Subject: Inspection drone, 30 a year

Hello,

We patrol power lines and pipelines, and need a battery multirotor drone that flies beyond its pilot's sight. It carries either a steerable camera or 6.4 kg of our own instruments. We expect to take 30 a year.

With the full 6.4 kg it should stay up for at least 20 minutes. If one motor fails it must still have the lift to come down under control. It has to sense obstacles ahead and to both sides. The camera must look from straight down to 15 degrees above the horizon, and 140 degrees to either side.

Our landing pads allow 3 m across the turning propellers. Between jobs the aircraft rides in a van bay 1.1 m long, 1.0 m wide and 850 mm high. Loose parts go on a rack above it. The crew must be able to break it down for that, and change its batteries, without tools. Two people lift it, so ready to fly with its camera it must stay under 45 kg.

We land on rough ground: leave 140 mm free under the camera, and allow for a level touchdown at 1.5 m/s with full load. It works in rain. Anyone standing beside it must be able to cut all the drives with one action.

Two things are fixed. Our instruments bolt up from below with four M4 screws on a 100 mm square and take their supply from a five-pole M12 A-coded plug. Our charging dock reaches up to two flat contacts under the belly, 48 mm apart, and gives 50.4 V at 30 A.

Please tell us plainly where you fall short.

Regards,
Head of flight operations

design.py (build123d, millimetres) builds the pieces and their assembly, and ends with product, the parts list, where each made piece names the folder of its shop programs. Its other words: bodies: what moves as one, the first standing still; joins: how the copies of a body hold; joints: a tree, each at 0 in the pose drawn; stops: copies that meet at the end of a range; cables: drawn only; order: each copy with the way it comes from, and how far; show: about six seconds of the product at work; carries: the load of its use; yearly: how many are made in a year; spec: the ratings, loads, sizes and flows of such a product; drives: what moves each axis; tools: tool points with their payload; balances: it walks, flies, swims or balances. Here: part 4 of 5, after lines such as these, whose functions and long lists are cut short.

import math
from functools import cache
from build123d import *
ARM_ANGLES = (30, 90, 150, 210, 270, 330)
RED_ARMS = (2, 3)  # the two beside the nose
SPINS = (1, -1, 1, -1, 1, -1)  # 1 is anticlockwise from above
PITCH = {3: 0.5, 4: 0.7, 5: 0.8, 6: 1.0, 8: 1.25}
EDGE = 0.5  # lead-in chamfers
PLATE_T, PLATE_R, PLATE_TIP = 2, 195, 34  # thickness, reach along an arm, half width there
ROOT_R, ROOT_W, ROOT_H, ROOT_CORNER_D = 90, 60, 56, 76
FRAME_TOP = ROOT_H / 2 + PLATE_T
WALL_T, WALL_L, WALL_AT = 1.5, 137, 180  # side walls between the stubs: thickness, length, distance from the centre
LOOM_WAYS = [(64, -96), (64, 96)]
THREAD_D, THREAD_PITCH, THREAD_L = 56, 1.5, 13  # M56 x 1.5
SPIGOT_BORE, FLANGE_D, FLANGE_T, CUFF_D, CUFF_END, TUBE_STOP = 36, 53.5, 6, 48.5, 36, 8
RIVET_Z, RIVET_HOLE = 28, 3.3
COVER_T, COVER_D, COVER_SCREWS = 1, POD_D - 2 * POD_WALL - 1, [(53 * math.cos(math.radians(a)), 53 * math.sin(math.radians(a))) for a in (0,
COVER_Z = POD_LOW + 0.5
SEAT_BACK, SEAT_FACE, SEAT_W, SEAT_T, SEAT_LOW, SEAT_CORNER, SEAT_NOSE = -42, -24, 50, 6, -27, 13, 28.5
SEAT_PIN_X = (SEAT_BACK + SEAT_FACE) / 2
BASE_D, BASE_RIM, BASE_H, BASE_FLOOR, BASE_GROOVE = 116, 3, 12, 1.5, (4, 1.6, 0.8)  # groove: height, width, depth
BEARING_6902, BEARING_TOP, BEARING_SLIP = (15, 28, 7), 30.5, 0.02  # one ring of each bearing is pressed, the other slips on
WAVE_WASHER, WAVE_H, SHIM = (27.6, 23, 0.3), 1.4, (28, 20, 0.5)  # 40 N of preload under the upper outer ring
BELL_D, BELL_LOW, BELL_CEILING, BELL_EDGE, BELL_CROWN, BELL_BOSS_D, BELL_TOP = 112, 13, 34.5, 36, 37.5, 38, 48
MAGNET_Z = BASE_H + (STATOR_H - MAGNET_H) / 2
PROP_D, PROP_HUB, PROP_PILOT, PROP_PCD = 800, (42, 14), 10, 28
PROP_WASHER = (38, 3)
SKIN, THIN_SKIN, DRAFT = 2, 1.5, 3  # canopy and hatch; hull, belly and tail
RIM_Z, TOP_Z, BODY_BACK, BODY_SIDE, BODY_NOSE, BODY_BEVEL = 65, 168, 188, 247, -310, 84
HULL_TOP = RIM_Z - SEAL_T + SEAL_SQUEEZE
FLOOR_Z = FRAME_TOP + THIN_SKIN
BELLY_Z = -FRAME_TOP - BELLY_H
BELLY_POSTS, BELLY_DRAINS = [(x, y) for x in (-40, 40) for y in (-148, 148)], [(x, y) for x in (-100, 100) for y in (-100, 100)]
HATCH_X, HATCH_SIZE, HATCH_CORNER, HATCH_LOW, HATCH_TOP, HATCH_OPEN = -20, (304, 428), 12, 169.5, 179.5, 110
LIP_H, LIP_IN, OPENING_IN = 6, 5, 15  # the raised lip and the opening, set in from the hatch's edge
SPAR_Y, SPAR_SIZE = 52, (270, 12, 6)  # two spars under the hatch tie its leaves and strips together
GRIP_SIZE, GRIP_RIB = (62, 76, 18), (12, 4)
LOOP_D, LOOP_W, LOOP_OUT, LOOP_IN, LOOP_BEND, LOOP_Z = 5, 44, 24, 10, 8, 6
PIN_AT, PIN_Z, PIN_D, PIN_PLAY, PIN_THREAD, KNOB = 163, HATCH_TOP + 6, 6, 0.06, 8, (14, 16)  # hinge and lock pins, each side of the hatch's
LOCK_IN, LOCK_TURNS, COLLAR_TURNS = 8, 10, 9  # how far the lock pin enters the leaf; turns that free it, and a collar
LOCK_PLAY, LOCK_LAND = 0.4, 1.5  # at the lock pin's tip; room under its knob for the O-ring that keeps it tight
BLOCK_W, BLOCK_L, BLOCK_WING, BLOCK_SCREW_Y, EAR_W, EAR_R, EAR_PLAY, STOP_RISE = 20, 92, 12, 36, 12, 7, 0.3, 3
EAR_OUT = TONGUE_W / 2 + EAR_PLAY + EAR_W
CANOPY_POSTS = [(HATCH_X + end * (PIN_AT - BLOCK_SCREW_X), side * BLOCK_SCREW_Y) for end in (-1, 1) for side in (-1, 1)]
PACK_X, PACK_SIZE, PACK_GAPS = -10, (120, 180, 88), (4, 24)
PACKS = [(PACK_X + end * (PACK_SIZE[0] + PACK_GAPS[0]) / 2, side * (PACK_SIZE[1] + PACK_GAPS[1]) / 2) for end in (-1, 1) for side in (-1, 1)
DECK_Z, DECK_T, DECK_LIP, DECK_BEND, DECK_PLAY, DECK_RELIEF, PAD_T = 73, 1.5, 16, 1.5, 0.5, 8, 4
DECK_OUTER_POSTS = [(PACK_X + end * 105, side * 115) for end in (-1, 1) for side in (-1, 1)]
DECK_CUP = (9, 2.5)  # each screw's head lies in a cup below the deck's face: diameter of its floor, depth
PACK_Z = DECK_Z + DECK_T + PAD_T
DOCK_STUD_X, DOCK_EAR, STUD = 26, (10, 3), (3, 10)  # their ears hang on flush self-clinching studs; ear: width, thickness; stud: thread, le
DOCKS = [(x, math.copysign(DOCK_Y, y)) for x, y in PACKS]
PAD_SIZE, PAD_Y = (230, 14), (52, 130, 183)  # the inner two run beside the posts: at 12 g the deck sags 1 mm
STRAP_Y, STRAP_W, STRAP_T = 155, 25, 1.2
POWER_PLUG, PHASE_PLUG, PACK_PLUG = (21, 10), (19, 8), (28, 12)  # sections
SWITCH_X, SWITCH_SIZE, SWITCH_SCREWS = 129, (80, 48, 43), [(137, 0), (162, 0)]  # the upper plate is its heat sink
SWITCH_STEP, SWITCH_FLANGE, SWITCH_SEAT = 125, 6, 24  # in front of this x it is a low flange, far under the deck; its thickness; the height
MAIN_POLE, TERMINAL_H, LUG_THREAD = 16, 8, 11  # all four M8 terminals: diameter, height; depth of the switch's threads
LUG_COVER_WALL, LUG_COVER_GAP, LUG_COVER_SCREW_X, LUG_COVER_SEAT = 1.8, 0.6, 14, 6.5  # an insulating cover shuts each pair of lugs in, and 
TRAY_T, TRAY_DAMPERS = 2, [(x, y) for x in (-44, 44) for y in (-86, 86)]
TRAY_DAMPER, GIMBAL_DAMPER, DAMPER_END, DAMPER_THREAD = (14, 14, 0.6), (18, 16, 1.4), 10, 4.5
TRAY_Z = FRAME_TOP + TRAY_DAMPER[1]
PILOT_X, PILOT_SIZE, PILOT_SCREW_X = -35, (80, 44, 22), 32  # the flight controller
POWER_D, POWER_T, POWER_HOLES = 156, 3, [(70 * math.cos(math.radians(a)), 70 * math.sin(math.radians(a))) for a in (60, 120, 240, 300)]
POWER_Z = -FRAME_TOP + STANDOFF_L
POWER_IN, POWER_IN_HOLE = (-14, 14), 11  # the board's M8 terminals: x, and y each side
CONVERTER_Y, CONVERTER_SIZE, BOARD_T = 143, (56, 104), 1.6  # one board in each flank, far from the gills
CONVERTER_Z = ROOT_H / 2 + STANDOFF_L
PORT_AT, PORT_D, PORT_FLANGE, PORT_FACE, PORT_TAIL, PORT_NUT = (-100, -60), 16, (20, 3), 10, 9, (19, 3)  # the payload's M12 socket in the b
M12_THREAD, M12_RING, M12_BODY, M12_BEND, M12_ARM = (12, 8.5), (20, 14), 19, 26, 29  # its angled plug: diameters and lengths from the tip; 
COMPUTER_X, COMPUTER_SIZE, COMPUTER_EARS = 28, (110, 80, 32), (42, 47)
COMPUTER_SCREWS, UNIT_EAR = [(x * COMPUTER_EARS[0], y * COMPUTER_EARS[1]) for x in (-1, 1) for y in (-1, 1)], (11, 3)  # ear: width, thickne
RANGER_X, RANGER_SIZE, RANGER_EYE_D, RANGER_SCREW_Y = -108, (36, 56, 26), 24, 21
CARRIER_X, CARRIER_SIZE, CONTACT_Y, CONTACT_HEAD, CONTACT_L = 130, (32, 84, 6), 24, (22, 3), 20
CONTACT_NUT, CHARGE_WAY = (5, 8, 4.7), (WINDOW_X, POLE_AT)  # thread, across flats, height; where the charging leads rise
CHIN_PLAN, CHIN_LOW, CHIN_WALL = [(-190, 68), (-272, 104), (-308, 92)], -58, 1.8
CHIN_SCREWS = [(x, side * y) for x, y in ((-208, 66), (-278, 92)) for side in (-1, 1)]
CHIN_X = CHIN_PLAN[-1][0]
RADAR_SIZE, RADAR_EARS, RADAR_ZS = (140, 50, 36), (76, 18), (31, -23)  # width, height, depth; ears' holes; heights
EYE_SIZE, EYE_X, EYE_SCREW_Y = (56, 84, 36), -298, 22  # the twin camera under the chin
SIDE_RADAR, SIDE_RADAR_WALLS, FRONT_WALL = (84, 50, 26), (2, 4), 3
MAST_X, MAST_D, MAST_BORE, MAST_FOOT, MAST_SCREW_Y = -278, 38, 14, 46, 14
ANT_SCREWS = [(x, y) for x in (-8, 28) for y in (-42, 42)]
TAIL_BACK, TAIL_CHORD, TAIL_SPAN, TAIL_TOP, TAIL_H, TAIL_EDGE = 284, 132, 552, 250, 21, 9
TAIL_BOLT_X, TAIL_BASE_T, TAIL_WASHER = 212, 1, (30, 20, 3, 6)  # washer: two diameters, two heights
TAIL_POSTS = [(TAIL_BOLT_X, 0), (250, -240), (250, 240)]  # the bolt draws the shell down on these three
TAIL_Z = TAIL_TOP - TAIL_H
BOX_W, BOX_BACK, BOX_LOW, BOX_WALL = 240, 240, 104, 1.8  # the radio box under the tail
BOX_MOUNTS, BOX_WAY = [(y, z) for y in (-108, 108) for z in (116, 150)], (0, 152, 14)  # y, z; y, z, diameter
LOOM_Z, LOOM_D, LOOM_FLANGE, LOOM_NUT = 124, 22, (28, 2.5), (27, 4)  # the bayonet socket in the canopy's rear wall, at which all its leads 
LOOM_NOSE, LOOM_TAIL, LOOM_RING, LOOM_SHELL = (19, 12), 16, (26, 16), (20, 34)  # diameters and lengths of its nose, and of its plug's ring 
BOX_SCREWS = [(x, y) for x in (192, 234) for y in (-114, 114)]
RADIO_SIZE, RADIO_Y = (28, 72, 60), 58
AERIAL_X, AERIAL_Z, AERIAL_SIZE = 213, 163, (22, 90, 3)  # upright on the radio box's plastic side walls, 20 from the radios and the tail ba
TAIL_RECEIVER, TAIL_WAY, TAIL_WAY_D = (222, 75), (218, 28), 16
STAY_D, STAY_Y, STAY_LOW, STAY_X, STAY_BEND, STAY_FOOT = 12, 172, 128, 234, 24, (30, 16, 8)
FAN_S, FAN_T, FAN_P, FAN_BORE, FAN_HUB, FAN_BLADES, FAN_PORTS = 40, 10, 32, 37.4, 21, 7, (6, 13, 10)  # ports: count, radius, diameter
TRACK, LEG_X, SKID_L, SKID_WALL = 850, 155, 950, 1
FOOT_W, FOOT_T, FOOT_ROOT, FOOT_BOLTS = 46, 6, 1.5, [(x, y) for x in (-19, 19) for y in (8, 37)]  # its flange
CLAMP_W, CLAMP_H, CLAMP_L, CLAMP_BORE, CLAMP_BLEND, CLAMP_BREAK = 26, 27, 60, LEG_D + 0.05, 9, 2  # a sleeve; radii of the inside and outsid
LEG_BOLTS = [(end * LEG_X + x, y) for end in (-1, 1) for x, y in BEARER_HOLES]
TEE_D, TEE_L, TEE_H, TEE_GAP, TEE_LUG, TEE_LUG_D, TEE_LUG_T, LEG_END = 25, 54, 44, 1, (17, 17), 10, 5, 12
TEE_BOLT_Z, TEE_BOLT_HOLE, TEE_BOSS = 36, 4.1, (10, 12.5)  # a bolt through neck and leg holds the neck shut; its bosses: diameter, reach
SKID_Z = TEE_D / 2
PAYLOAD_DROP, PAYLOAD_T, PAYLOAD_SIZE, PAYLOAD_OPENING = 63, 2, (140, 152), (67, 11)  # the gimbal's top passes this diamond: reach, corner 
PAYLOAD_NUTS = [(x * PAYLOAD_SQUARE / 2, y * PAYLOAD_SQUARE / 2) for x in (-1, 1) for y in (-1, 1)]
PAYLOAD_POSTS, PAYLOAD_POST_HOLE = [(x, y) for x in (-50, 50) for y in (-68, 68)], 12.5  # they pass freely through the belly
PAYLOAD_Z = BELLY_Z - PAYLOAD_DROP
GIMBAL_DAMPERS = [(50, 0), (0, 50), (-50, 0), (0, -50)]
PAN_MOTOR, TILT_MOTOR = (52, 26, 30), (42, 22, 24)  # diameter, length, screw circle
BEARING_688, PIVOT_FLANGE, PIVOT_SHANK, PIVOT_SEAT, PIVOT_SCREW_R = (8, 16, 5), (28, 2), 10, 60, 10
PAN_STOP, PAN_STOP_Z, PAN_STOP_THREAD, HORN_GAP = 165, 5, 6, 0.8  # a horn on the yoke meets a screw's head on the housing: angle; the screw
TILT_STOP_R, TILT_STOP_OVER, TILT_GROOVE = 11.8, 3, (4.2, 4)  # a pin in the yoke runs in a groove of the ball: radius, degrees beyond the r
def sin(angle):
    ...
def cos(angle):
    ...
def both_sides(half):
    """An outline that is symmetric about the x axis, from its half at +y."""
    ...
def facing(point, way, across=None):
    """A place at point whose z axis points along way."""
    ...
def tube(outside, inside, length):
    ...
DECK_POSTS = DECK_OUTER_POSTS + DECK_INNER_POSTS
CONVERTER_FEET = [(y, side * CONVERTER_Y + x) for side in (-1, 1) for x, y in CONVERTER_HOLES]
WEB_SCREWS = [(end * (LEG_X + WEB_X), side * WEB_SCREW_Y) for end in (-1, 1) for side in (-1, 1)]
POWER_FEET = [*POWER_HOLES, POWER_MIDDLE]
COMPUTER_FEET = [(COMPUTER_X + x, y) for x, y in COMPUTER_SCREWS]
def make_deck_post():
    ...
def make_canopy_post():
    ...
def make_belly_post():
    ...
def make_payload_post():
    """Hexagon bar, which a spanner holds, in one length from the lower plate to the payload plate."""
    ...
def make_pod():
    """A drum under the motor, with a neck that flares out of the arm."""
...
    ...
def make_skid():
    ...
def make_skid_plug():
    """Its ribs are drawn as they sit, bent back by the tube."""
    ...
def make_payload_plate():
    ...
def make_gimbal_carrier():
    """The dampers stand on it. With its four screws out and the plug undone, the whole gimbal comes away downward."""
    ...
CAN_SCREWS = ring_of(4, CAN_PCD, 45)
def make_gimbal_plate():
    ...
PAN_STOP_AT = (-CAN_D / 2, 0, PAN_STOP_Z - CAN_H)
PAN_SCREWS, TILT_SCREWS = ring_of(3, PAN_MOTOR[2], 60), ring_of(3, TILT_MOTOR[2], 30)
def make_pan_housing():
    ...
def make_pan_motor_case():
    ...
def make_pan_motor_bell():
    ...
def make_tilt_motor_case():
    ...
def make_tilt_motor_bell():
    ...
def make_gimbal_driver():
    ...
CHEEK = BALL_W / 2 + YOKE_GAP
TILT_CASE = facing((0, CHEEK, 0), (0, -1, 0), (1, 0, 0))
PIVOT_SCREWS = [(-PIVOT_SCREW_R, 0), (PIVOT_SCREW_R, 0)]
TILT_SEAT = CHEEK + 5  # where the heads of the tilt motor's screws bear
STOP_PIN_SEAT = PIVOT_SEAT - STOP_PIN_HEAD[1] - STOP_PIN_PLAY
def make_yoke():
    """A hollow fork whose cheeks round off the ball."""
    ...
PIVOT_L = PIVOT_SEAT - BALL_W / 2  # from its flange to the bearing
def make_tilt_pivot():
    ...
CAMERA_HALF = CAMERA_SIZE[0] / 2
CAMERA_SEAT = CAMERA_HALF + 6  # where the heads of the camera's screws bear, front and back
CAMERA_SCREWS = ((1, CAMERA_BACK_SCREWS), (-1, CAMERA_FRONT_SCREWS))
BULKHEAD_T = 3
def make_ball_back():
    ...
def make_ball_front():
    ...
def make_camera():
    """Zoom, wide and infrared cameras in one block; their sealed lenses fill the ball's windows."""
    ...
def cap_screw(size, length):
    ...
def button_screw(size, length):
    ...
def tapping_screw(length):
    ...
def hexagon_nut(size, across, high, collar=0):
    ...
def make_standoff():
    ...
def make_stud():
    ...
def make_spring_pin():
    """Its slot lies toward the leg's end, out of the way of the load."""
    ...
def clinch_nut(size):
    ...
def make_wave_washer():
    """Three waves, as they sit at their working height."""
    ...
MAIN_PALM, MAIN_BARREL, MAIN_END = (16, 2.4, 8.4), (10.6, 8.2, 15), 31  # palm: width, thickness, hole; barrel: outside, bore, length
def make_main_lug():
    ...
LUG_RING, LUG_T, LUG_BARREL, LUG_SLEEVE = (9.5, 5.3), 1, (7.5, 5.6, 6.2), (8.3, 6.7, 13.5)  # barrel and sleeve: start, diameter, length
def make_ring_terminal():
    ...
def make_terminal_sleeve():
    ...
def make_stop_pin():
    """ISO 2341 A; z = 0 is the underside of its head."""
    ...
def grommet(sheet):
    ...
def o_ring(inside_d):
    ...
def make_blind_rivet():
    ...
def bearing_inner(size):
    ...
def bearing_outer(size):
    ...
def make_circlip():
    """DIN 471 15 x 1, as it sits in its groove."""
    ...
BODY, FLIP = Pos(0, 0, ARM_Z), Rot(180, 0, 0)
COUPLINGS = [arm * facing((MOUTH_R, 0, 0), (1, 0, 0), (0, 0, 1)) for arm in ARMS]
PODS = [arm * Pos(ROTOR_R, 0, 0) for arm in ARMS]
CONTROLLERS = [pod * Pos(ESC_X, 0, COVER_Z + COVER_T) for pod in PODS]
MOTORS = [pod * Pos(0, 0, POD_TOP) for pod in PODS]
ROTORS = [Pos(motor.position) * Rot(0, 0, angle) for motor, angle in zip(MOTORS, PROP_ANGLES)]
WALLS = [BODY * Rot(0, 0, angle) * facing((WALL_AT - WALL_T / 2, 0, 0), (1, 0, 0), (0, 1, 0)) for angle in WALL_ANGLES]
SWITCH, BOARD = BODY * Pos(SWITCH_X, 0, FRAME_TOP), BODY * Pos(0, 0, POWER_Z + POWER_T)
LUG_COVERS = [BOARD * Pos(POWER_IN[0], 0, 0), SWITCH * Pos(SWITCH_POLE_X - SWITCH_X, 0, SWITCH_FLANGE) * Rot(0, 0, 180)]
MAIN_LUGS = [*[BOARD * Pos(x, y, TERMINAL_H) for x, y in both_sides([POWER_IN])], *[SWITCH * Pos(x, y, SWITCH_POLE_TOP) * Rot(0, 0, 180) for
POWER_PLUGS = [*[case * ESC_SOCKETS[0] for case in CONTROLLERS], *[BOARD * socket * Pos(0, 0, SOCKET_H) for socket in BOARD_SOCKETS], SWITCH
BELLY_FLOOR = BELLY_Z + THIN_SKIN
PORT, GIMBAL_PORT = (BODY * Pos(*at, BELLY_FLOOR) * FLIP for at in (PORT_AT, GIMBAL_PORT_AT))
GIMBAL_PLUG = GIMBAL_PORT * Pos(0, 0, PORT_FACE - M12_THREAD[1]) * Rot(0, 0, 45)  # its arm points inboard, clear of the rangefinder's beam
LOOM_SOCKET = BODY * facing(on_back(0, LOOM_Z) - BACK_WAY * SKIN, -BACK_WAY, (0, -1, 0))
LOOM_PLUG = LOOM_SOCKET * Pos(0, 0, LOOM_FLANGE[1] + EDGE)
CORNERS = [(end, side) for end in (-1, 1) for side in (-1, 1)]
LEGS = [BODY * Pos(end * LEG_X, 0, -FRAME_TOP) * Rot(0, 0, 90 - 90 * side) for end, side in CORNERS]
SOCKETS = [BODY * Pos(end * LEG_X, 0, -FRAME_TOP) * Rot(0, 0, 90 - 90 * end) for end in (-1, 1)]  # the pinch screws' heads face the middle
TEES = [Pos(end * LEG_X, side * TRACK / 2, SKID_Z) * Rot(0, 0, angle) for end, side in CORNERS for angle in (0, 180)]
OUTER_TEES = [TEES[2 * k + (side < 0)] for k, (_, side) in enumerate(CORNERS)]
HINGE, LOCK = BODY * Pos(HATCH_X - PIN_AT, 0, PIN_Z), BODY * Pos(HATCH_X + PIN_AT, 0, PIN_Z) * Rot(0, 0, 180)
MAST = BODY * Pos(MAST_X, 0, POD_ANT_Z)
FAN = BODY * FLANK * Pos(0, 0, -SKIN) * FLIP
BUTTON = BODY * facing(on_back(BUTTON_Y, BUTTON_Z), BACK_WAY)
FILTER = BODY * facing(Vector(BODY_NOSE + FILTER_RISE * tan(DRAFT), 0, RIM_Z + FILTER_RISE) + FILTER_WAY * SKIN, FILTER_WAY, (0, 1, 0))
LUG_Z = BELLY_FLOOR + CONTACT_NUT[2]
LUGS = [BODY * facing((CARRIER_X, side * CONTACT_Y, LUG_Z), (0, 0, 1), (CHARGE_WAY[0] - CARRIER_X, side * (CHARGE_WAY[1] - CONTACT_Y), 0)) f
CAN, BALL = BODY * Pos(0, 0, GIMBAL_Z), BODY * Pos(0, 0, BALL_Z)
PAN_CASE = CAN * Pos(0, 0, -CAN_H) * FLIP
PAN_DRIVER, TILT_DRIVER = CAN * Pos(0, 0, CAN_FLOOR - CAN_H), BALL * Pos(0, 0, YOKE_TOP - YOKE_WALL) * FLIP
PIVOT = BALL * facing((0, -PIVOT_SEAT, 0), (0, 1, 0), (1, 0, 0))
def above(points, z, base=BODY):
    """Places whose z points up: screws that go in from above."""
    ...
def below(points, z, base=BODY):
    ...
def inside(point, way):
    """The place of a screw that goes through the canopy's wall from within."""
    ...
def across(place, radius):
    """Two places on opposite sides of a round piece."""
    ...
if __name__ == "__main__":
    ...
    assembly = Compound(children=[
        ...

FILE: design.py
        *[place * make_blind_rivet() for coupling in COUPLINGS for place in across(coupling * Pos(0, 0, RIVET_Z), CUFF_D / 2)],  # Rivet
        *[place * make_pod() for k, place in enumerate(PODS) if k not in RED_ARMS],  # Pod
        *[PODS[k] * make_pod() for k in RED_ARMS],  # Nose pod
        *[place * make_motor_seat() for place in PODS],  # Motor seat
        *[place * Pos(SEAT_PIN_X, 0, SEAT_LOW) * FLIP * cap_screw(4, 10) for place in PODS],  # Seat screw
        *[place * Pos(0, 0, COVER_Z) * make_pod_cover() for place in PODS],  # Pod cover
        *[place * tapping_screw(9.5) for pod in PODS for place in below(COVER_SCREWS, COVER_Z, pod)],  # Cover screw
        *[place * make_speed_controller() for place in CONTROLLERS],  # Speed controller
        *[place * ESC_SOCKETS[1] * cable_plug(PHASE_PLUG) for place in CONTROLLERS],  # Phase plug
        *[place * button_screw(3, 6) for pod in PODS for place in below(ESC_SCREWS, COVER_Z, pod)],  # Controller screw

        *[place * make_motor_base() for place in MOTORS],  # Motor base
        *[place * cap_screw(4, 12) for motor in MOTORS for place in below(BASE_SCREWS, -SEAT_T, motor)],  # Motor screw
        *[motor * Pos(0, 0, z) * bearing_outer(BEARING_6902) for motor in MOTORS for z in (0, UPPER_BEARING_Z)],  # Motor bearing outer ring
        *[motor * Pos(0, 0, z) * bearing_inner(BEARING_6902) for motor in MOTORS for z in (0, UPPER_BEARING_Z)],  # Motor bearing inner ring
        *[place * Pos(0, 0, SHIM_Z) * tube(*SHIM) for place in MOTORS],  # Bearing shim
        *[place * Pos(0, 0, SHIM_Z + SHIM[2]) * make_wave_washer() for place in MOTORS],  # Wave washer
        *[place * Pos(0, 0, BEARING_W) * make_bearing_spacer() for place in ROTORS],  # Bearing spacer
        *[place * Pos(0, 0, BASE_H) * make_stator_core() for place in MOTORS],  # Stator core
        *[place * Pos(0, 0, BASE_H) * make_stator_winding() for place in MOTORS],  # Stator winding
        *[place * make_bell() for place in ROTORS],  # Bell
        *[place * Pos(0, 0, MAGNET_Z) * make_magnet_ring() for place in ROTORS],  # Magnet ring
        *[place * make_motor_shaft() for place in ROTORS],  # Motor shaft
        *[place * Pos(0, 0, -1) * make_circlip() for place in ROTORS],  # Circlip
        *[place * Pos(0, 0, BELL_TOP) * make_left_propeller() for place, way in zip(ROTORS, SPINS) if way > 0],  # Anticlockwise propeller
        *[place * Pos(0, 0, BELL_TOP) * make_right_propeller() for place, way in zip(ROTORS, SPINS) if way < 0],  # Clockwise propeller
        *[place * Pos(0, 0, BELL_TOP + PROP_HUB[1]) * make_propeller_washer() for place in ROTORS],  # Propeller washer
        *[place * cap_screw(4, 25) for rotor in ROTORS for place in above(PROP_SCREWS, BELL_TOP + PROP_HUB[1] + PROP_WASHER[1], rotor)],  # Propeller screw

        *[BODY * Pos(end * LEG_X, 0, -ROOT_H / 2) * Rot(0, 0, 90 - 90 * end) * make_leg_bearer() for end in (-1, 1)],  # Leg bearer
        *[place * button_screw(5, 12) for place in above(WEB_SCREWS, FRAME_TOP)],  # Bearer screw
        *[place * make_leg_socket() for place in SOCKETS],  # Leg socket
        *[place * cap_screw(4, 16) for place in below(LEG_BOLTS, -FRAME_TOP - FOOT_T)],  # Leg bolt
        *[place * facing((-CLAMP_W / 2, y, z), (-1, 0, 0)) * cap_screw(4, 25) for place in SOCKETS for y, z in PINCH_SCREWS],  # Pinch screw
        *[place * facing(LEG_PIN, (1, 0, 0), LEG_WAY) * make_spring_pin() for place in LEGS],  # Leg pin
        *[place * make_leg() for place in LEGS],  # Leg
        *[place * CLAMP * make_leg_liner() for place in LEGS],  # Leg liner
        *[place * make_tee_half() for place in TEES],  # T-joint half
        *[place * facing((TEE_LUG[0], TEE_GAP / 2 + TEE_LUG_T, TEE_LUG[1]), (0, 1, 0)) * cap_screw(3, 12) for place in TEES],  # T-joint screw
        *[place * facing((0, TEE_BOSS[1], TEE_BOLT_Z), (0, 1, 0)) * button_screw(4, 30) for place in OUTER_TEES],  # T-joint bolt
        *[place * facing((0, -TEE_BOSS[1], TEE_BOLT_Z), (0, -1, 0)) * hexagon_nut(4, 7, 3.2, 1.8) for place in OUTER_TEES],  # T-joint nut
        *[facing((-SKID_L / 2, side * TRACK / 2, SKID_Z), (1, 0, 0), (0, 0, 1)) * make_skid() for side in (-1, 1)],  # Skid
        *[facing((end * SKID_L / 2, side * TRACK / 2, SKID_Z), (end, 0, 0)) * make_skid_plug() for end, side in CORNERS],  # Skid plug

        BODY * make_hull(),  # Hull-1
        *[place * grommet(PLATE_T + THIN_SKIN) for place in above(LOOM_WAYS, ROOT_H / 2)],  # Loom grommet
        BODY * Pos(0, 0, HULL_TOP) * make_rim_seal(),  # Rim seal-1
        BODY * make_canopy(),  # Canopy-1
        FILTER * make_air_filter(),  # Air filter-1
        *[place * make_canopy_post() for place in above(CANOPY_POSTS, FRAME_TOP)],  # Canopy post
        *[place * make_deck_post() for place in above(DECK_POSTS, FRAME_TOP)],  # Deck post
        *[place * cap_screw(4, 12) for place in below(CANOPY_POSTS + DECK_OUTER_POSTS, ROOT_H / 2)],  # Post screw
        BODY * Pos(0, 0, TOP_Z + LIP_H) * make_hatch_gasket(),  # Hatch gasket-1
        HINGE * make_hinge_block(),  # Hinge block-1
        LOCK * make_lock_block(),  # Lock block-1
        *[place * cap_screw(4, 20) for place in above(CANOPY_POSTS, TOP_Z + BLOCK_WING)],  # Block screw
        HINGE * facing((0, -EAR_OUT, 0), (0, -1, 0)) * make_hinge_pin(),  # Hinge pin-1
        LOCK * facing((0, EAR_OUT, 0), (0, 1, 0)) * make_lock_pin(),  # Lock pin-1
        LOCK * facing((0, EAR_OUT + LOCK_LAND / 2, 0), (0, 1, 0)) * o_ring(PIN_THREAD),  # Lock ring-1
        BODY * make_hatch(),  # Hatch-1
        *[place * make_hatch_leaf() for place in (HINGE, LOCK)],  # Hatch leaf
        *[BODY * Pos(x, 0, HATCH_TOP) * make_hatch_strip() for x in STRIP_XS],  # Hatch strip
        BODY * Pos(HATCH_X, 0, HATCH_TOP) * make_hatch_catch(),  # Hatch catch-1
        BODY * Pos(HATCH_X, -GRIP_SIZE[1] / 2, HATCH_TOP + LOOP_Z) * make_catch_loop(),  # Catch loop-1
        *[place * button_screw(3, 6) for place in below(STRIP_HOLES, HATCH_TOP - SKIN)],  # Strip screw
        *[place * button_screw(3, 8) for place in below(GRIP_HOLES, HATCH_TOP - SKIN)],  # Catch screw
        *[BODY * Pos(HATCH_X, side * SPAR_Y, HATCH_TOP - SKIN) * make_hatch_spar() for side in (-1, 1)],  # Hatch spar
        *[place * button_screw(3, 12) for place in below(SPAR_HOLES, HATCH_TOP - SKIN - SPAR_SIZE[2])],  # Spar screw

        BODY * Pos(PACK_X, 0, DECK_Z) * make_battery_deck(),  # Battery deck-1
        *[place * button_screw(4, 10) for place in above(DECK_POSTS, DECK_Z + DECK_T - DECK_CUP[1])],  # Deck screw
        *[BODY * Pos(PACK_X, side * y, DECK_Z + DECK_T) * make_battery_pad() for side in (-1, 1) for y in PAD_Y],  # Battery pad
        *[BODY * Pos(0, 0, DECK_Z) * facing_out(point) * make_battery_plug() for point in DOCKS],  # Battery plug
        *[place * make_stud() for place in below(DOCK_STUDS, DECK_Z + DECK_T)],  # Plug stud
        *[place * hexagon_nut(3, 5.5, 2.4, 1.6) for place in below(DOCK_STUDS, DECK_Z - DOCK_EAR[1])],  # Plug nut
        *[BODY * Pos(0, 0, PACK_Z) * facing_out(point) * make_battery_pack() for point in PACKS],  # Battery pack
        *[BODY * Pos(PACK_X, side * STRAP_Y, DECK_Z) * make_battery_strap() for side in (-1, 1)],  # Battery strap

        *[place * make_standoff() for place in above(POWER_FEET, -FRAME_TOP) + above(CONVERTER_FEET, ROOT_H / 2)],  # Standoff
        BODY * Pos(0, 0, POWER_Z) * make_distribution_board(),  # Distribution board-1
        *[place * make_board_terminal() for place in above(both_sides([POWER_IN]), 0, BOARD)],  # Board terminal
        *[BOARD * place * make_board_socket() for place in BOARD_SOCKETS],  # Board socket
        SWITCH * make_power_switch(),  # Power switch-1
        *[place * clinch_nut(3) for place in below(SWITCH_SCREWS, ROOT_H / 2)],  # Switch nut
        *[place * cap_screw(3, 30) for place in above(SWITCH_FEET, SWITCH_SEAT, SWITCH)],  # Switch screw
        *[place * make_main_lug() for place in MAIN_LUGS],  # Main lug
        *[place * Pos(0, 0, MAIN_PALM[1]) * button_screw(8, 10) for place in MAIN_LUGS],  # Lug screw
        *[place * cable_plug(POWER_PLUG) for place in POWER_PLUGS],  # Power plug
        *[SWITCH * place * cable_plug(PACK_PLUG, hooded=False) for place in PACK_SOCKETS],  # Pack plug
        *[place * make_terminal_cover() for place in LUG_COVERS],  # Terminal cover
        LUG_COVERS[0] * Pos(LUG_COVER_SCREW_X, 0, LUG_COVER_SEAT) * button_screw(3, 16),  # Board cover screw-1
        LUG_COVERS[1] * Pos(LUG_COVER_SCREW_X, 0, LUG_COVER_SEAT) * button_screw(3, 12),  # Switch cover screw-1

        *[BODY * Pos(0, side * CONVERTER_Y, CONVERTER_Z) * Rot(0, 0, 90) * make_converter_board() for side in (-1, 1)],  # Converter board
        *[place * button_screw(3, 8) for place in above(POWER_HOLES, POWER_Z + POWER_T) + above(CONVERTER_FEET, CONVERTER_Z + BOARD_T)],  # Board screw
        *[place * hollow_mount(*TRAY_DAMPER) for place in above(TRAY_DAMPERS, FRAME_TOP)],  # Tray damper
        *[place * button_screw(3, 6) for place in below(TRAY_DAMPERS, ROOT_H / 2)],  # Damper screw
        BODY * Pos(0, 0, TRAY_Z) * make_avionics_tray(),  # Avionics tray-1
        BODY * Pos(PILOT_X, 0, TRAY_Z + TRAY_T) * make_flight_controller(),  # Flight controller-1
        *[place * button_screw(3, 6) for place in below(PILOT_SCREWS, TRAY_Z) + above(TRAY_DAMPERS, TRAY_Z + TRAY_T)],  # Tray screw
        BODY * Pos(COMPUTER_X, 0, -FRAME_TOP) * FLIP * make_mission_computer(),  # Mission computer-1
        *[place * clinch_nut(3) for place in above(COMPUTER_FEET, -ROOT_H / 2)],  # Clinch nut
        *[place * button_screw(3, 8) for place in below(COMPUTER_FEET, -FRAME_TOP - UNIT_EAR[1])],  # Computer screw
        *[WALLS[k] * Pos(0, 0, WALL_T) * make_side_radar() for k in SIDE_RADAR_WALLS],  # Side radar
        *[place * button_screw(3, 6) for k in SIDE_RADAR_WALLS for place in below(SIDE_RADAR_FEET, 0, WALLS[k])],  # Side radar screw

        BODY * make_chin(),  # Chin-1
        *[place * tapping_screw(13) for place in above(CHIN_SCREWS, FLOOR_Z)],  # Chin screw
        *[BODY * facing((CHIN_X, 0, z), (-1, 0, 0), (0, 1, 0)) * make_nose_radar() for z in RADAR_ZS],  # Nose radar
        *[BODY * facing((CHIN_X - UNIT_EAR[1], y, z), (-1, 0, 0)) * tapping_screw(9.5) for y, z in RADAR_SCREWS],  # Nose radar screw
        BODY * Pos(EYE_X, 0, CHIN_LOW) * make_twin_camera(),  # Twin camera-1
        *[place * button_screw(3, 8) for place in above(EYE_SCREWS, CHIN_LOW + CHIN_WALL)],  # Twin camera screw
        MAST * make_antenna_mast(),  # Antenna mast-1
        MAST * make_antenna_cap(),  # Antenna cap-1
        *[place * make_satellite_receiver() for place in (MAST * Pos(0, 0, ANT_FLOOR), BODY * Pos(*TAIL_RECEIVER, TAIL_Z + TAIL_BASE_T))],  # Satellite receiver
        *[place * tapping_screw(13) for place in below(ANT_SCREWS, 0, MAST)],  # Antenna screw
        *[inside(on_brow(side * MAST_SCREW_Y), BROW_WAY) * tapping_screw(13) for side in (-1, 1)],  # Mast screw

        BODY * make_radio_box(),  # Radio box-1
        *[inside(on_back(y, z), BACK_WAY) * tapping_screw(13) for y, z in BOX_MOUNTS],  # Box screw
        *[BODY * Pos(RADIO_X, side * RADIO_Y, BOX_LOW + BOX_WALL) * make_radio() for side in (-1, 1)],  # Radio
        *[place * button_screw(3, 8) for place in below(RADIO_SCREWS, BOX_LOW)],  # Radio screw
        *[BODY * Pos(0, y, 0) * make_tail_stay() for _, y in STAY_TOPS],  # Tail stay
        *[inside(on_back(y, STAY_LOW), BACK_WAY) * button_screw(4, 10) for _, y in STAY_TOPS],  # Stay screw
        *[place * make_stay_foot() for place in above(STAY_TOPS, TAIL_Z)],  # Stay foot
        *[place * button_screw(4, 16) for place in above(STAY_TOPS, TAIL_Z + TAIL_BASE_T)],  # Foot screw
        BODY * Pos(0, 0, TAIL_Z) * make_tail_base(),  # Tail base-1
        *[place * tapping_screw(9.5) for place in above(BOX_SCREWS, TAIL_Z + TAIL_BASE_T)],  # Tail base screw
        *[BODY * facing((AERIAL_X, side * (BOX_W / 2 - BOX_WALL), AERIAL_Z), (0, -side, 0), (1, 0, 0)) * make_blade_aerial() for side in (-1, 1)],  # Aerial
        *[place * make_tail_post() for place in above(TAIL_POSTS, TAIL_Z + TAIL_BASE_T)],  # Tail post
        *[place * button_screw(6, 8) for place in below(TAIL_POSTS, TAIL_Z)],  # Tail post screw
        BODY * make_tail_shell(),  # Tail shell-1
        BODY * Pos(TAIL_BOLT_X, 0, TAIL_TOP) * make_tail_washer(),  # Tail washer-1
        BODY * Pos(TAIL_BOLT_X, 0, TAIL_TOP + TAIL_WASHER[3]) * button_screw(6, 16),  # Tail bolt-1
        BODY * FLANK * make_side_cap(),  # Side cap-1
        BODY * FLANK * make_fan_filter(),  # Fan filter-1
        FAN * make_fan_frame(),  # Fan frame-1
        FAN * make_fan_rotor(),  # Fan rotor-1
        *[place * tapping_screw(19) for place in above(FAN_SCREWS, FAN_T, FAN)],  # Fan screw
        BUTTON * make_safety_button(),  # Safety button-1
        BUTTON * Pos(0, 0, -SKIN) * FLIP * make_button_nut(),  # Button nut-1
        LOOM_SOCKET * make_canopy_socket(),  # Canopy socket-1
        LOOM_SOCKET * Pos(0, 0, -SKIN - BOX_WALL) * FLIP * hexagon_nut(LOOM_D, *LOOM_NUT),  # Canopy socket nut-1
        LOOM_PLUG * make_canopy_plug(),  # Canopy plug-1

        BODY * make_belly(),  # Belly-1
        *[place * make_belly_post() for place in above(BELLY_POSTS, BELLY_FLOOR)],  # Belly post
        *[place * button_screw(4, 10) for place in above(BELLY_POSTS, -ROOT_H / 2) + below(BELLY_POSTS, BELLY_Z)],  # Belly screw
        *[place * make_payload_post() for place in above(PAYLOAD_POSTS, PAYLOAD_Z)],  # Payload post
        *[place * button_screw(4, 10) for place in above(PAYLOAD_POSTS, -ROOT_H / 2) + below(PAYLOAD_POSTS, PAYLOAD_Z - PAYLOAD_T)],  # Payload screw
        PORT * make_payload_socket(),  # Payload socket-1
        PORT * Pos(0, 0, THIN_SKIN) * hexagon_nut(PORT_D, *PORT_NUT),  # Payload socket nut-1
        GIMBAL_PORT * make_gimbal_socket(),  # Gimbal socket-1
        GIMBAL_PORT * Pos(0, 0, THIN_SKIN) * hexagon_nut(PORT_D, *PORT_NUT),  # Gimbal socket nut-1
        GIMBAL_PLUG * make_gimbal_plug(),  # Gimbal plug-1
        BODY * Pos(RANGER_X, 0, BELLY_FLOOR) * make_rangefinder(),  # Rangefinder-1
        *[place * button_screw(3, 6) for place in below(RANGER_SCREWS, BELLY_Z)],  # Rangefinder screw
        BODY * Pos(CARRIER_X, 0, BELLY_Z - CARRIER_SIZE[2]) * make_contact_carrier(),  # Contact carrier-1
        *[place * make_charging_contact() for place in above(CONTACTS, BELLY_Z - CARRIER_SIZE[2])],  # Charging contact
        *[place * hexagon_nut(*CONTACT_NUT) for z in (BELLY_FLOOR, LUG_Z + LUG_T) for place in above(CONTACTS, z)],  # Contact nut
        *[place * make_ring_terminal() for place in LUGS],  # Ring terminal
        *[place * make_terminal_sleeve() for place in LUGS],  # Terminal sleeve

        BODY * Pos(0, 0, PAYLOAD_Z - PAYLOAD_T) * make_payload_plate(),  # Payload plate-1
        *[place * clinch_nut(4) for place in above(PAYLOAD_NUTS, PAYLOAD_Z)],  # Payload nut
        BODY * Pos(0, 0, PAYLOAD_Z - 2 * PAYLOAD_T) * make_gimbal_carrier(),  # Gimbal carrier-1
        *[place * button_screw(4, 8) for place in below(PAYLOAD_NUTS, PAYLOAD_Z - 2 * PAYLOAD_T)],  # Carrier screw
        *[place * hollow_mount(*GIMBAL_DAMPER) for place in above(GIMBAL_DAMPERS, PAYLOAD_Z - PAYLOAD_T)],  # Damper
        CAN * make_gimbal_plate(),  # Gimbal plate-1
        CAN * grommet(PAYLOAD_T),  # Gimbal grommet-1
        CAN * make_pan_housing(),  # Pan housing-1
        CAN * facing(PAN_STOP_AT, (-1, 0, 0)) * cap_screw(3, PAN_STOP_THREAD),  # Pan stop screw-1
        *[place * button_screw(3, 6) for place in above(CAN_SCREWS + GIMBAL_DAMPERS, PAYLOAD_T, CAN) + below(GIMBAL_DAMPERS, PAYLOAD_Z - 2 * PAYLOAD_T)],  # Gimbal screw
        PAN_CASE * make_pan_motor_case(),  # Pan motor case-1
        PAN_CASE * make_pan_motor_bell(),  # Pan motor bell-1
        *[place * make_gimbal_driver() for place in (PAN_DRIVER, TILT_DRIVER)],  # Gimbal driver
        *[place * button_screw(3, 10) for driver in (PAN_DRIVER, TILT_DRIVER) for place in above(PAN_SCREWS, BOARD_T, driver)],  # Pan motor screw
        BALL * make_yoke(),  # Yoke-1
        BALL * TILT_CASE * make_tilt_motor_case(),  # Tilt motor case-1
        BALL * TILT_CASE * make_tilt_motor_bell(),  # Tilt motor bell-1
        *[place * button_screw(3, 10) for place in below(TILT_SCREWS, CHEEK - TILT_SEAT, BALL * TILT_CASE)],  # Tilt motor screw
        *[place * button_screw(3, 8) for place in above(TILT_SCREWS, TILT_MOTOR[1] + BULKHEAD_T, BALL * TILT_CASE)],  # Bulkhead screw
        BALL * facing((0, -STOP_PIN_SEAT, TILT_STOP_R), (0, -1, 0)) * make_stop_pin(),  # Tilt stop pin-1
        PIVOT * make_tilt_pivot(),  # Tilt pivot-1
        *[place * tapping_screw(9.5) for place in below(PIVOT_SCREWS, -PIVOT_FLANGE[1], PIVOT)],  # Pivot screw
        PIVOT * Pos(0, 0, PIVOT_L) * bearing_inner(BEARING_688),  # Tilt bearing inner ring-1
        PIVOT * Pos(0, 0, PIVOT_L) * bearing_outer(BEARING_688),  # Tilt bearing outer ring-1
        BALL * make_ball_back(),  # Ball back-1
        BALL * make_ball_front(),  # Ball front-1
        BALL * make_camera(),  # Camera-1
        *[BALL * facing((way * CAMERA_SEAT, y, z), (way, 0, 0)) * button_screw(3, 12) for way, screws in CAMERA_SCREWS for y, z in screws],  # Camera screw
    ])


# ======== The product's lists

SIX = range(len(ARM_ANGLES))
X, Y, Z = Vector(1, 0, 0), Vector(0, 1, 0), Vector(0, 0, 1)
OUTWARD = [Vector(cos(angle), sin(angle), 0) for angle in ARM_ANGLES]


def xyz(vector):
    return [round(value, 4) + 0.0 for value in Vector(vector)]


def copies(name, last, first=1):
    return [f"{name}-{n}" for n in range(first, last + 1)]


def own(k, *names, each=1):
    """The copies that belong to arm, leg or wall number k, counted from 0."""
    return [copy for name in names for copy in copies(name, (k + 1) * each, k * each + 1)]


def pod_of(k):
    red = k in RED_ARMS
    return f"{'Nose pod' if red else 'Pod'}-{sum((n in RED_ARMS) == red for n in range(k + 1))}"


def propeller_of(k):
    return f"{'Anticlockwise' if SPINS[k] > 0 else 'Clockwise'} propeller-{SPINS[:k + 1].count(SPINS[k])}"


def made(folder, material, finish, **more):
    return {"folder": folder, "material": material, "finish": finish, **more}


def bought(name, material, finish, grams, **more):
    return {"bought": name, "material": material, "finish": finish, "grams": grams, **more}


def thread(size, start, end, male=False, pitch=None):
    return {"male": male, "d": size, "pitch": pitch or PITCH[size], "from": list(start), "to": list(end)}


def tapped(points, start, end):
    return [thread(3, (x, y, start), (x, y, end)) for x, y in points]


def mount_threads(height):
    return tapped([(0, 0)], 0, DAMPER_THREAD) + tapped([(0, 0)], height, height - DAMPER_THREAD)


def standard(size, *names, finish="stainless steel"):
    return {name: {"bought": size, "finish": finish} for name in names}


BAR, STRONG, SHEET, CAST = "aluminium 6061-T6", "aluminium 7075-T6", "aluminium 5052-H32", "aluminium A356"
BLACK, SILVER, GREY = "#141414 paint", "#c3c8cb paint", "#a4a8aa paint"
ANODISED, BARE, BLACK_PLASTIC, YELLOW = "#141414 anodised aluminium", "aluminium", "black plastic", "#d8a800 plastic"
PAN_UNIT = "gimbal motor 5208, 12 V 6 W, 0.2 N m, hollow shaft, magnetic encoder"
TILT_UNIT = "gimbal motor 4208, 12 V 4 W, 0.12 N m, hollow shaft, magnetic encoder"
STATOR_UNIT = "wound stator 100 x 18, 36 teeth, 44.4 V 3000 W, 110 rpm/V, varnished"
LUG_UNIT = "crimp ring terminal M5, yellow, 4-6 mm2"
FAN_UNIT = "axial fan 40 x 40 x 10, 12 V, 11 m3/h"
PIN_THREADS = [thread(PIN_THREAD, (0, 0, -PIN_RELIEF[1]), (0, 0, EDGE - EAR_W), male=True)]

PIECES = {
    "Lower plate": made("lower_plate", BAR, ANODISED),
    "Upper plate": made("upper_plate", BAR, ANODISED),
    "Side wall": made("side_wall", BAR, ANODISED),
    "Front wall": made("front_wall", BAR, ANODISED),
    "Blank wall": made("blank_wall", BAR, ANODISED),
    "Stub": made("stub", CAST, SILVER),
    "Crush sleeve": made("crush_sleeve", BAR, BARE),
    "Coupling socket": made("coupling_socket", STRONG, ANODISED, threads=[thread(THREAD_D, (0, 0, 0), (0, 0, -THREAD_L), True, THREAD_PITCH)]),
    "Coupling spigot": made("coupling_spigot", STRONG, ANODISED),
    "Collar": made("collar", STRONG, ANODISED, threads=[thread(THREAD_D, (0, 0, 0), (0, 0, -THREAD_L), False, THREAD_PITCH)]),
    "Arm tube": made("arm_tube", BAR, SILVER),
    "Pod": made("pod", "ASA", "#b4bec4 paint"),
    "Nose pod": made("pod", "ASA", "#a5121c paint"),
    "Motor seat": made("motor_seat", BAR, BARE),
    "Pod cover": made("pod_cover", SHEET, BARE),
    "Motor base": made("motor_base", BAR, BARE),
    "Bearing spacer": made("bearing_spacer", BAR, BARE),
    "Bell": made("bell", BAR, "#26262a anodised aluminium"),
    "Motor shaft": made("motor_shaft", "stainless steel 420", "stainless steel"),
    "Propeller washer": made("propeller_washer", BAR, ANODISED),
    "Leg bearer": made("leg_bearer", BAR, BARE),
    "Leg socket": made("leg_socket", STRONG, ANODISED),
    "Leg": made("leg", STRONG, ANODISED),
    "Leg liner": made("leg_liner", STRONG, BARE),
    "T-joint half": made("tee_half", CAST, BLACK),
    "Skid": made("skid", STRONG, ANODISED),
    "Hull": made("hull", "ASA", "#b4bec4 paint"),
    "Rim seal": made("rim_seal", "foam", "black foam"),
    "Canopy": made("canopy", "ASA", GREY),
    "Air filter": made("air_filter", "foam", "black foam"),
    "Fan filter": made("fan_filter", "foam", "black foam"),
    "Canopy post": made("canopy_post", BAR, BARE),
    "Deck post": made("deck_post", BAR, BARE),
    "Hatch gasket": made("hatch_gasket", "foam", "black foam"),
    "Hinge block": made("hinge_block", BAR, BARE, threads=[thread(PIN_THREAD, (0, -EAR_OUT, 0), (0, EAR_W - EAR_OUT, 0))]),
    "Lock block": made("lock_block", BAR, BARE, threads=[thread(PIN_THREAD, (0, EAR_OUT, 0), (0, EAR_OUT - EAR_W, 0))]),
    "Hinge pin": made("hinge_pin", "stainless steel 303", "stainless steel", threads=PIN_THREADS),
    "Lock pin": made("lock_pin", "stainless steel 303", "stainless steel", threads=PIN_THREADS),
    "Hatch": made("hatch", "ASA", "#8b8d8c paint"),
    "Hatch leaf": made("hatch_leaf", BAR, BARE),
    "Hatch strip": made("hatch_strip", BAR, GREY),
    "Hatch spar": made("hatch_spar", BAR, BARE),
    "Hatch catch": made("hatch_catch", BAR, GREY),
    "Catch loop": made("catch_loop", "stainless steel 304", "stainless steel"),
    "Battery deck": made("battery_deck", SHEET, BARE),
    "Battery pad": made("battery_pad", "foam", "black foam"),
    "Distribution board": made("distribution_board", "FR4", "green plastic"),
    "Converter board": made("converter_board", "FR4", "green plastic"),
    "Terminal cover": made("terminal_cover", "ASA", BLACK_PLASTIC),
    "Avionics tray": made("avionics_tray", BAR, BARE),
    "Chin": made("chin", "ASA", BLACK_PLASTIC),
    "Antenna mast": made("antenna_mast", "ASA", BLACK_PLASTIC),
    "Antenna cap": made("antenna_cap", "resin", SILVER),
    "Radio box": made("radio_box", "ASA", BLACK_PLASTIC),
    "Tail stay": made("tail_stay", BAR, ANODISED),
    "Stay foot": made("stay_foot", BAR, BARE),
    "Tail base": made("tail_base", SHEET, BARE),
    "Tail post": made("tail_post", BAR, BARE),
    "Tail shell": made("tail_shell", "ASA", GREY),
    "Tail washer": made("tail_washer", BAR, ANODISED),
    "Side cap": made("side_cap", "ASA", BLACK_PLASTIC),
    "Belly": made("belly", "ASA", "#b4bec4 paint"),
    "Belly post": made("belly_post", BAR, BARE),
    "Payload post": made("payload_post", BAR, ANODISED),
    "Contact carrier": made("contact_carrier", "acetal (POM)", BLACK_PLASTIC),
    "Charging contact": made("charging_contact", "brass C360", "gold", threads=[thread(5, (0, 0, CONTACT_L), (0, 0, CONTACT_L - CONTACT_THREAD), male=True)]),
    "Payload plate": made("payload_plate", BAR, ANODISED),
    "Gimbal carrier": made("gimbal_carrier", BAR, ANODISED),
    "Gimbal plate": made("gimbal_plate", BAR, ANODISED),
    "Pan housing": made("pan_housing", BAR, ANODISED),
    "Yoke": made("yoke", "ASA", "#55585b paint"),
    "Tilt pivot": made("tilt_pivot", "stainless steel 303", "stainless steel"),
    "Ball back": made("ball_back", "ASA", "#8b8d8c paint"),
    "Ball front": made("ball_front", "resin", "#8b8d8c paint"),

    "Stator core": bought(STATOR_UNIT, "electrical steel", "dark grey steel", 270),
    "Stator winding": bought(STATOR_UNIT, "copper", "copper", 155),
    "Magnet ring": bought("rotor magnet ring 109 x 101 x 20, 42 poles N45SH on a steel band", "neodymium and steel", "nickel", 175),
    "Anticlockwise propeller": bought("carbon propeller 800 mm, 11 inch pitch, anticlockwise", "carbon fibre and epoxy", "#0c0c0c plastic", 130),
    "Clockwise propeller": bought("carbon propeller 800 mm, 11 inch pitch, clockwise", "carbon fibre and epoxy", "#0c0c0c plastic", 130),
    "Speed controller": bought("brushless speed controller 12S 80 A, DShot with telemetry, potted, with sealed sockets", "aluminium", BLACK, 110, threads=tapped([(0, y) for _, y in ESC_SCREWS], 0, 6)),
    "Arm plug": bought("keyed insert connector, 2 x 80 A and 2 signal poles, plug", "PA6", BLACK_PLASTIC, 20),
    "Arm receptacle": bought("keyed insert connector, 2 x 80 A and 2 signal poles, receptacle", "PA6", BLACK_PLASTIC, 30),
    "Power plug": bought("keyed cable plug, sealed IP67, 2 x 90 A and 4 signal poles", "PA6", YELLOW, 11),
    "Phase plug": bought("keyed cable plug, sealed IP67, 3 x 80 A", "PA6", YELLOW, 10),
    "Pack plug": bought("keyed cable plug, 2 x 150 A and 4 signal poles", "PA6", YELLOW, 20),
    "Board socket": bought("keyed board socket, 2 x 90 A, upright", "PA6", YELLOW, 7),
    "Board terminal": bought("solder-in power terminal M8, 500 A", "brass, tinned", "tin", 15, threads=[thread(8, (0, 0, TERMINAL_H), (0, 0, -POWER_T - 1))]),
    "Main lug": bought("bare ring terminal 35 mm2, M8", "copper, tinned", "tin", 11.1),
    **{f"{name} socket": bought(f"sealed M12 panel socket, A-coded, {poles}, with an M16 x 1.5 shank", "brass, nickel plated", "nickel", 20,
                                threads=[thread(PORT_D, (0, 0, 0), (0, 0, PORT_FACE), True, 1.5), thread(M12_THREAD[0], (0, 0, PORT_FACE), (0, 0, 1), False, 1)])
       for name, poles in (("Payload", "five poles of 60 V 4 A"), ("Gimbal", "twelve poles of 30 V 1.5 A"))},
    **{f"{name} socket nut": bought("panel nut M16 x 1.5", "brass", "nickel", 2.8, threads=[thread(PORT_D, (0, 0, 0), (0, 0, PORT_NUT[1]), False, 1.5)]) for name in ("Payload", "Gimbal")},
    "Gimbal plug": bought("sealed M12 cable plug, angled, A-coded, twelve poles of 30 V 1.5 A", "PA6", BLACK_PLASTIC, 23,
                          threads=[thread(M12_THREAD[0], (0, 0, 0), (0, 0, M12_THREAD[1]), True, 1)]),
    "Canopy socket": bought("sealed bayonet bulkhead socket, keyed, 26 poles of 60 V 3 A, with an M22 x 1 shank", "PA6", BLACK_PLASTIC, 16,
                            threads=[thread(LOOM_D, (0, 0, 0), (0, 0, -LOOM_TAIL), True, 1)]),
    "Canopy socket nut": bought("panel nut M22 x 1", "aluminium", BARE, 2.7, threads=[thread(LOOM_D, (0, 0, 0), (0, 0, LOOM_NUT[1]), False, 1)]),
    "Canopy plug": bought("sealed bayonet cable plug, keyed, 26 poles of 60 V 3 A, with cable clamp", "PA6", BLACK_PLASTIC, 22),
    "Battery pack": bought("lithium polymer pack 12S 44.4 V 17 Ah 10 C with protection, balancer, thermistor, 150 A fuse and keyed, shrouded socket", "lithium polymer", "#23262b plastic", 3600),
    "Battery plug": bought("keyed anti-spark battery plug, 2 x 150 A and 4 signal poles, panel mount", "PA6", YELLOW, 44),
    "Battery strap": bought("webbing strap 25 mm with cam buckle", "polyester webbing", "black fabric", 25, flexible=True),
    "Power switch": bought("solid-state main switch 60 V 600 A with four isolated and monitored pack inputs of 150 A, current sensor, fuse, stop input and charge port",
                           "aluminium", BLACK, 260, threads=[*[thread(8, (x, y, SWITCH_POLE_TOP), (x, y, SWITCH_POLE_TOP - LUG_THREAD)) for x, y in SWITCH_POLES],
                                                             *tapped([SWITCH_COVER_SCREW], SWITCH_FLANGE, 0)]),
    "Flight controller": bought("flight controller 5 V 3 W, two supply inputs, doubled inertial sensors and barometers", "aluminium", "#e06a10 paint", 75,
                                threads=tapped(PILOT_FEET, 0, UNIT_THREAD)),
    "Mission computer": bought("mission computer 12 V 15 W with switched sensor ports and a second supply input for its gimbal ports", "aluminium", BLACK, 300),
    "Radio": bought("data radio 12 V 4 W, LTE and 2.4 GHz", "aluminium", BLACK, 110, threads=tapped(RADIO_FEET, 0, UNIT_THREAD)),
    "Aerial": bought("adhesive blade aerial, LTE and 2.4 GHz", "FR4", BLACK_PLASTIC, 8),
    "Satellite receiver": bought("satellite receiver with patch aerial and compass, 5 V 0.5 W, on foam tape", "ABS", BLACK_PLASTIC, 45),
    "Rangefinder": bought("laser rangefinder 12 V 1 W", "ABS", BLACK_PLASTIC, 40, threads=tapped(RANGER_FEET, 0, UNIT_THREAD)),
    "Side radar": bought("obstacle radar 77 GHz, 12 V 2 W, short range", "PBT", BLACK_PLASTIC, 90, threads=tapped(SIDE_RADAR_FEET, 0, UNIT_THREAD)),
    "Nose radar": bought("obstacle radar 77 GHz, 12 V 3 W, long range", "PBT", BLACK_PLASTIC, 170),
    "Twin camera": bought("stereo flight camera 12 V 2 W", "aluminium", BLACK, 140, threads=tapped(EYE_FEET, 0, -UNIT_THREAD)),
    "Camera": bought("zoom, wide and infrared camera block 12 V 4 W", "aluminium", "#101418 plastic", 280,
                     threads=[thread(3, (way * CAMERA_HALF, y, z), (way * (CAMERA_HALF - UNIT_THREAD), y, z)) for way, screws in CAMERA_SCREWS for y, z in screws]),
    "Pan motor case": bought(PAN_UNIT, "aluminium", BLACK, 95, threads=tapped(PAN_SCREWS, 0, 6)),
    "Pan motor bell": bought(PAN_UNIT, "aluminium", BLACK, 60, threads=tapped(PAN_SCREWS, PAN_MOTOR[1], PAN_MOTOR[1] - 6)),
    "Tilt motor case": bought(TILT_UNIT, "aluminium", BLACK, 55, threads=tapped(TILT_SCREWS, 0, 6)),
    "Tilt motor bell": bought(TILT_UNIT, "aluminium", BLACK, 35, threads=tapped(TILT_SCREWS, TILT_MOTOR[1], TILT_MOTOR[1] - 6)),
    "Gimbal driver": bought("round gimbal motor driver 12 V 1.5 A, CAN", "FR4", "green plastic", 8),
    "Damper": bought("hollow silicone vibration mount 18 x 16, 2.3 N/mm, two M3 inserts", "silicone", "black rubber", 3, threads=mount_threads(GIMBAL_DAMPER[1])),
    "Tray damper": bought("hollow silicone vibration mount 14 x 14, 0.35 N/mm, two M3 inserts", "silicone", "grey rubber", 2, threads=mount_threads(TRAY_DAMPER[1])),
    "Fan frame": bought(FAN_UNIT, "pbt, glass-filled", BLACK_PLASTIC, 9.9),
    "Fan rotor": bought(FAN_UNIT, "pbt, glass-filled, on a steel ring magnet", "dark grey plastic", 6.8),
    "Safety button": bought("sealed safety push button M16 x 1, latching, 60 V 3 A", "aluminium", "#c0281e paint", 12, threads=[thread(16, (0, 0, 0), (0, 0, -15), True, 1)]),
    "Button nut": bought("panel nut M16 x 1", "brass", "nickel", 2, threads=[thread(16, (0, 0, 0), (0, 0, 3), False, 1)]),
    "Ring terminal": bought(LUG_UNIT, "copper, tinned", "tin", 1.4),
    "Terminal sleeve": bought(LUG_UNIT, "pvc", "yellow plastic", 0.2),
    "Skid plug": bought("ribbed tube plug for round tube 20 x 1", "LDPE", BLACK_PLASTIC, 2),
    "Wall grommet": bought("cable grommet 20 x 15 for 1.5 mm sheet", "rubber", "black rubber", 2),
    "Loom grommet": bought("cable grommet 20 x 15 for 3.5 mm sheet", "rubber", "black rubber", 2.5),
    "Gimbal grommet": bought("cable grommet 20 x 15 for 2 mm sheet", "rubber", "black rubber", 2),
    "Rivet": bought("blind rivet 3.2 x 8, dome, aluminium, grip 3.5 to 5", "aluminium AlMg3.5", BARE, 0.4, set=True),
    "Leg pin": bought("slotted spring pin ISO 8752 6 x 26, heavy duty, 26 kN", "spring steel", "zinc steel", 3.6),
    "Tilt stop pin": bought("headed pin ISO 2341 A 3 x 16, A2", "stainless steel", "stainless steel", 1),
    "Circlip": bought("shaft circlip DIN 471 15 x 1, groove 14.3 x 1.1", "spring steel", "blackened spring steel", 0.7, flexible=True),
    "Wave washer": bought("wave spring washer for a 28 mm bearing, 27.6 x 23 x 0.3, 40 N", "spring steel", "blackened spring steel", 0.43, flexible=True),
    "Bearing shim": bought("shim ring 20 x 28 x 0.5, steel, DIN 988", "steel", "steel", 1.2),
    **standard("BEARING 6902", "Motor bearing outer ring", "Motor bearing inner ring"),
    **standard("BEARING 688", "Tilt bearing outer ring", "Tilt bearing inner ring"),
    **standard("ORING 8x2", "Lock ring", finish="black rubber"),
    **standard("ORING 38x2", "O-ring", finish="black rubber"),
    **standard("ORING 54x2", "Collar ring", finish="black rubber"),
    **standard("CLINCH M3", "Clinch nut", "Switch nut"),
    **standard("CLINCH M4", "Payload nut"),
    **standard("ISO2338 4x6", "Key dowel"),
    **standard("STANDOFF M3x10", "Standoff"),
    **standard("STUD M3x10", "Plug stud"),
    **standard("ISO10511 M3", "Plug nut"),
    **standard("ISO10511 M4", "Frame nut", "T-joint nut"),
    **standard("ISO4032 M5", "Contact nut"),
    **standard("ISO4762 M3x6", "Pan stop screw"),
    **standard("ISO4762 M3x12", "T-joint screw"),

    **standard("ISO4762 M3x30", "Switch screw"),
    **standard("ISO4762 M4x10", "Seat screw"),
    **standard("ISO4762 M4x12", "Motor screw", "Post screw"),
    **standard("ISO4762 M4x16", "Leg bolt", finish="zinc steel"),  # class 10.9
    **standard("ISO4762 M4x20", "Block screw"),
    **standard("ISO4762 M4x25", "Propeller screw", finish="blackened steel"),
    **standard("ISO4762 M4x25", "Pinch screw"),
    **standard("ISO4762 M4x70", "Frame bolt"),
    **standard("ISO7380 M3x6", "Controller screw", "Strip screw", "Tray screw", "Side radar screw", "Gimbal screw", "Damper screw", "Rangefinder screw"),
    **standard("ISO7380 M3x8", "Socket screw", "Catch screw", "Computer screw", "Board screw", "Twin camera screw", "Radio screw", "Bulkhead screw"),
    **standard("ISO7380 M3x10", "Pan motor screw", "Tilt motor screw"),
    **standard("ISO7380 M3x12", "Spar screw", "Camera screw", "Switch cover screw"),
    **standard("ISO7380 M3x16", "Board cover screw"),
    **standard("ISO7380 M4x8", "Carrier screw"),
    **standard("ISO7380 M4x10", "Deck screw", "Stay screw", "Payload screw", "Belly screw"),
    **standard("ISO7380 M4x16", "Foot screw"),
    **standard("ISO7380 M4x30", "T-joint bolt"),
    **standard("ISO7380 M5x12", "Bearer screw"),
    **standard("ISO7380 M6x8", "Tail post screw"),
    **standard("ISO7380 M6x16", "Tail bolt"),
    **standard("ISO7380 M8x10", "Lug screw"),  # it ends above the board
    **standard("TAPPING 2.9x9.5", "Cover screw", "Nose radar screw", "Tail base screw", "Pivot screw"),
    **standard("TAPPING 2.9x13", "Chin screw", "Antenna screw", "Mast screw", "Box screw"),
    **standard("TAPPING 2.9x19", "Fan screw"),
}

BODIES = {
    "frame": ["Lower plate-1"],
    **{f"arm {k + 1}": [pod_of(k), *own(k, "Coupling spigot", "O-ring", "Arm plug", "Arm tube", "Motor seat", "Seat screw", "Pod cover", "Speed controller"),
                        *own(k, "Power plug", "Phase plug", "Motor base", "Bearing shim", "Wave washer", "Stator core", "Stator winding"), *own(k, "Cover screw", each=3),
                        *own(k, "Rivet", "Controller screw", "Motor bearing outer ring", each=2), *own(k, "Motor screw", each=4)] for k in SIX},
    **{f"collar {k + 1}": own(k, "Collar") for k in SIX},
    **{f"rotor {k + 1}": [propeller_of(k), *own(k, "Bell", "Magnet ring", "Motor shaft", "Bearing spacer", "Circlip", "Propeller washer"),
                          *own(k, "Motor bearing inner ring", each=2), *own(k, "Propeller screw", each=4)] for k in SIX},
    "hatch": ["Hatch-1", "Hatch catch-1", "Catch loop-1", *copies("Hatch leaf", 2), *copies("Hatch strip", 2), *copies("Hatch spar", 2),
              *copies("Strip screw", 4), *copies("Catch screw", 2), *copies("Spar screw", 8)],
    "lock pin": ["Lock pin-1", "Lock ring-1"],
    "yoke": ["Yoke-1", "Pan motor bell-1", "Gimbal driver-2", "Tilt motor case-1", "Tilt pivot-1", "Tilt stop pin-1", "Tilt bearing inner ring-1",
             *copies("Pan motor screw", 6, 4), *copies("Tilt motor screw", 3), *copies("Pivot screw", 2)],
    "ball": ["Ball back-1", "Ball front-1", "Camera-1", "Tilt motor bell-1", "Tilt bearing outer ring-1", *copies("Bulkhead screw", 3), *copies("Camera screw", 4)],
}

CONTROLLER_PLUGS, ARM_FEEDS, CHARGE_PLUG, PACK_PLUGS = copies("Power plug", 6), copies("Power plug", 12, 7), "Power plug-13", copies("Pack plug", 4)
LOWER_STANDOFFS, UPPER_STANDOFFS = copies("Standoff", 5), copies("Standoff", 13, 6)

# Every machine screw without a lock nut, and the hinge pin, goes in with threadlocker; those through a shell are sealed under the head
JOINS = [
    *[[*own(k, a, b), how] for k in SIX for a, b, how in (
        ("Coupling socket", "Stub", "glue"), ("Key dowel", "Coupling socket", "press"), ("Arm plug", "Coupling spigot", "glue"), ("Arm tube", "Coupling spigot", "glue"),
        ("Motor seat", "Arm tube", "glue"), ("Stator core", "Motor base", "glue"), ("Magnet ring", "Bell", "glue"), ("Motor shaft", "Bell", "press"))],
    *[[pod_of(k), *own(k, "Arm tube"), "glue"] for k in SIX],
    # The pressed seats of bearings, spring pins, plugs and clinch fasteners are drawn at their nominal sizes
    # The motor bearings have C3 clearance. The lower one sits in M7 and its inner ring on bearing retainer; the upper one sits on k5 and its outer ring slides
    *[[f"Motor bearing {ring} ring-{2 * k + n}", *own(k, seat), how] for k in SIX for ring, n, seat, how in (
        ("outer", 1, "Motor base", "press"), ("inner", 1, "Motor shaft", "glue"), ("inner", 2, "Motor shaft", "press"))],
    *[[piece, plate, "press"] for plate, pieces in (("Lower plate-1", LOWER_STANDOFFS + copies("Clinch nut", 4)), ("Payload plate-1", copies("Payload nut", 4)),
                                                    ("Upper plate-1", UPPER_STANDOFFS + copies("Switch nut", 2)), ("Battery deck-1", copies("Plug stud", 8))) for piece in pieces],
    *[[piece, "Distribution board-1", "solder"] for piece in copies("Board terminal", 2) + copies("Board socket", 6)],
    *[[plug, socket, "press"] for plug, socket in zip(CONTROLLER_PLUGS + ARM_FEEDS + PACK_PLUGS + [CHARGE_PLUG] + copies("Phase plug", 6),
                                                     copies("Speed controller", 6) + copies("Board socket", 6) + ["Power switch-1"] * 5 + copies("Speed controller", 6))],
    ["Canopy plug-1", "Canopy socket-1", "press"],  # pushed home, and locked by its bayonet ring
    ["Hull-1", "Upper plate-1", "glue"],  # on a bed of sealant, which closes every hole that the two share
    *[[*own(k, "Leg liner", "Leg"), "glue"] for k in range(4)],
    *[[bearer, "Lower plate-1", "glue"] for bearer in copies("Leg bearer", 2)],
    *[[*own(k, piece), *own(k // 2, "Leg socket"), how] for k in range(4) for piece, how in (("Leg", "clamp"), ("Leg pin", "press"))],
    *[[half, tube_held, "clamp"] for k in range(4) for half in own(k, "T-joint half", each=2) for tube_held in (*own(k, "Leg"), *own(k % 2, "Skid"))],
    *[[*own(k, "Skid plug"), *own(k % 2, "Skid"), "press"] for k in range(4)],
    *[[pad, "Battery deck-1", "glue"] for pad in copies("Battery pad", 6)],
    *[[strap, "Battery deck-1", "tie"] for strap in copies("Battery strap", 2)],  # drawn tight by its cam buckle
    *[[aerial, "Radio box-1", "glue"] for aerial in copies("Aerial", 2)],
    ["Satellite receiver-2", "Tail base-1", "glue"],
    ["Satellite receiver-1", "Antenna mast-1", "glue"],
    *[[piece, "Canopy-1", "glue"] for piece in ("Antenna mast-1", "Radio box-1")],  # screwed, on a bed of sealant round the cables' hole
    ["Rim seal-1", "Hull-1", "glue"],
    ["Hatch gasket-1", "Canopy-1", "glue"],
    *[[mat, "Canopy-1", "glue"] for mat in ("Air filter-1", "Fan filter-1")],
    ["Catch loop-1", "Hatch catch-1", "glue"],
    ["Tilt bearing outer ring-1", "Ball back-1", "glue"],
    ["Tilt bearing inner ring-1", "Tilt pivot-1", "press"],
]

COLLAR_OFF, LOCK_OFF = 360 * COLLAR_TURNS, 360 * LOCK_TURNS
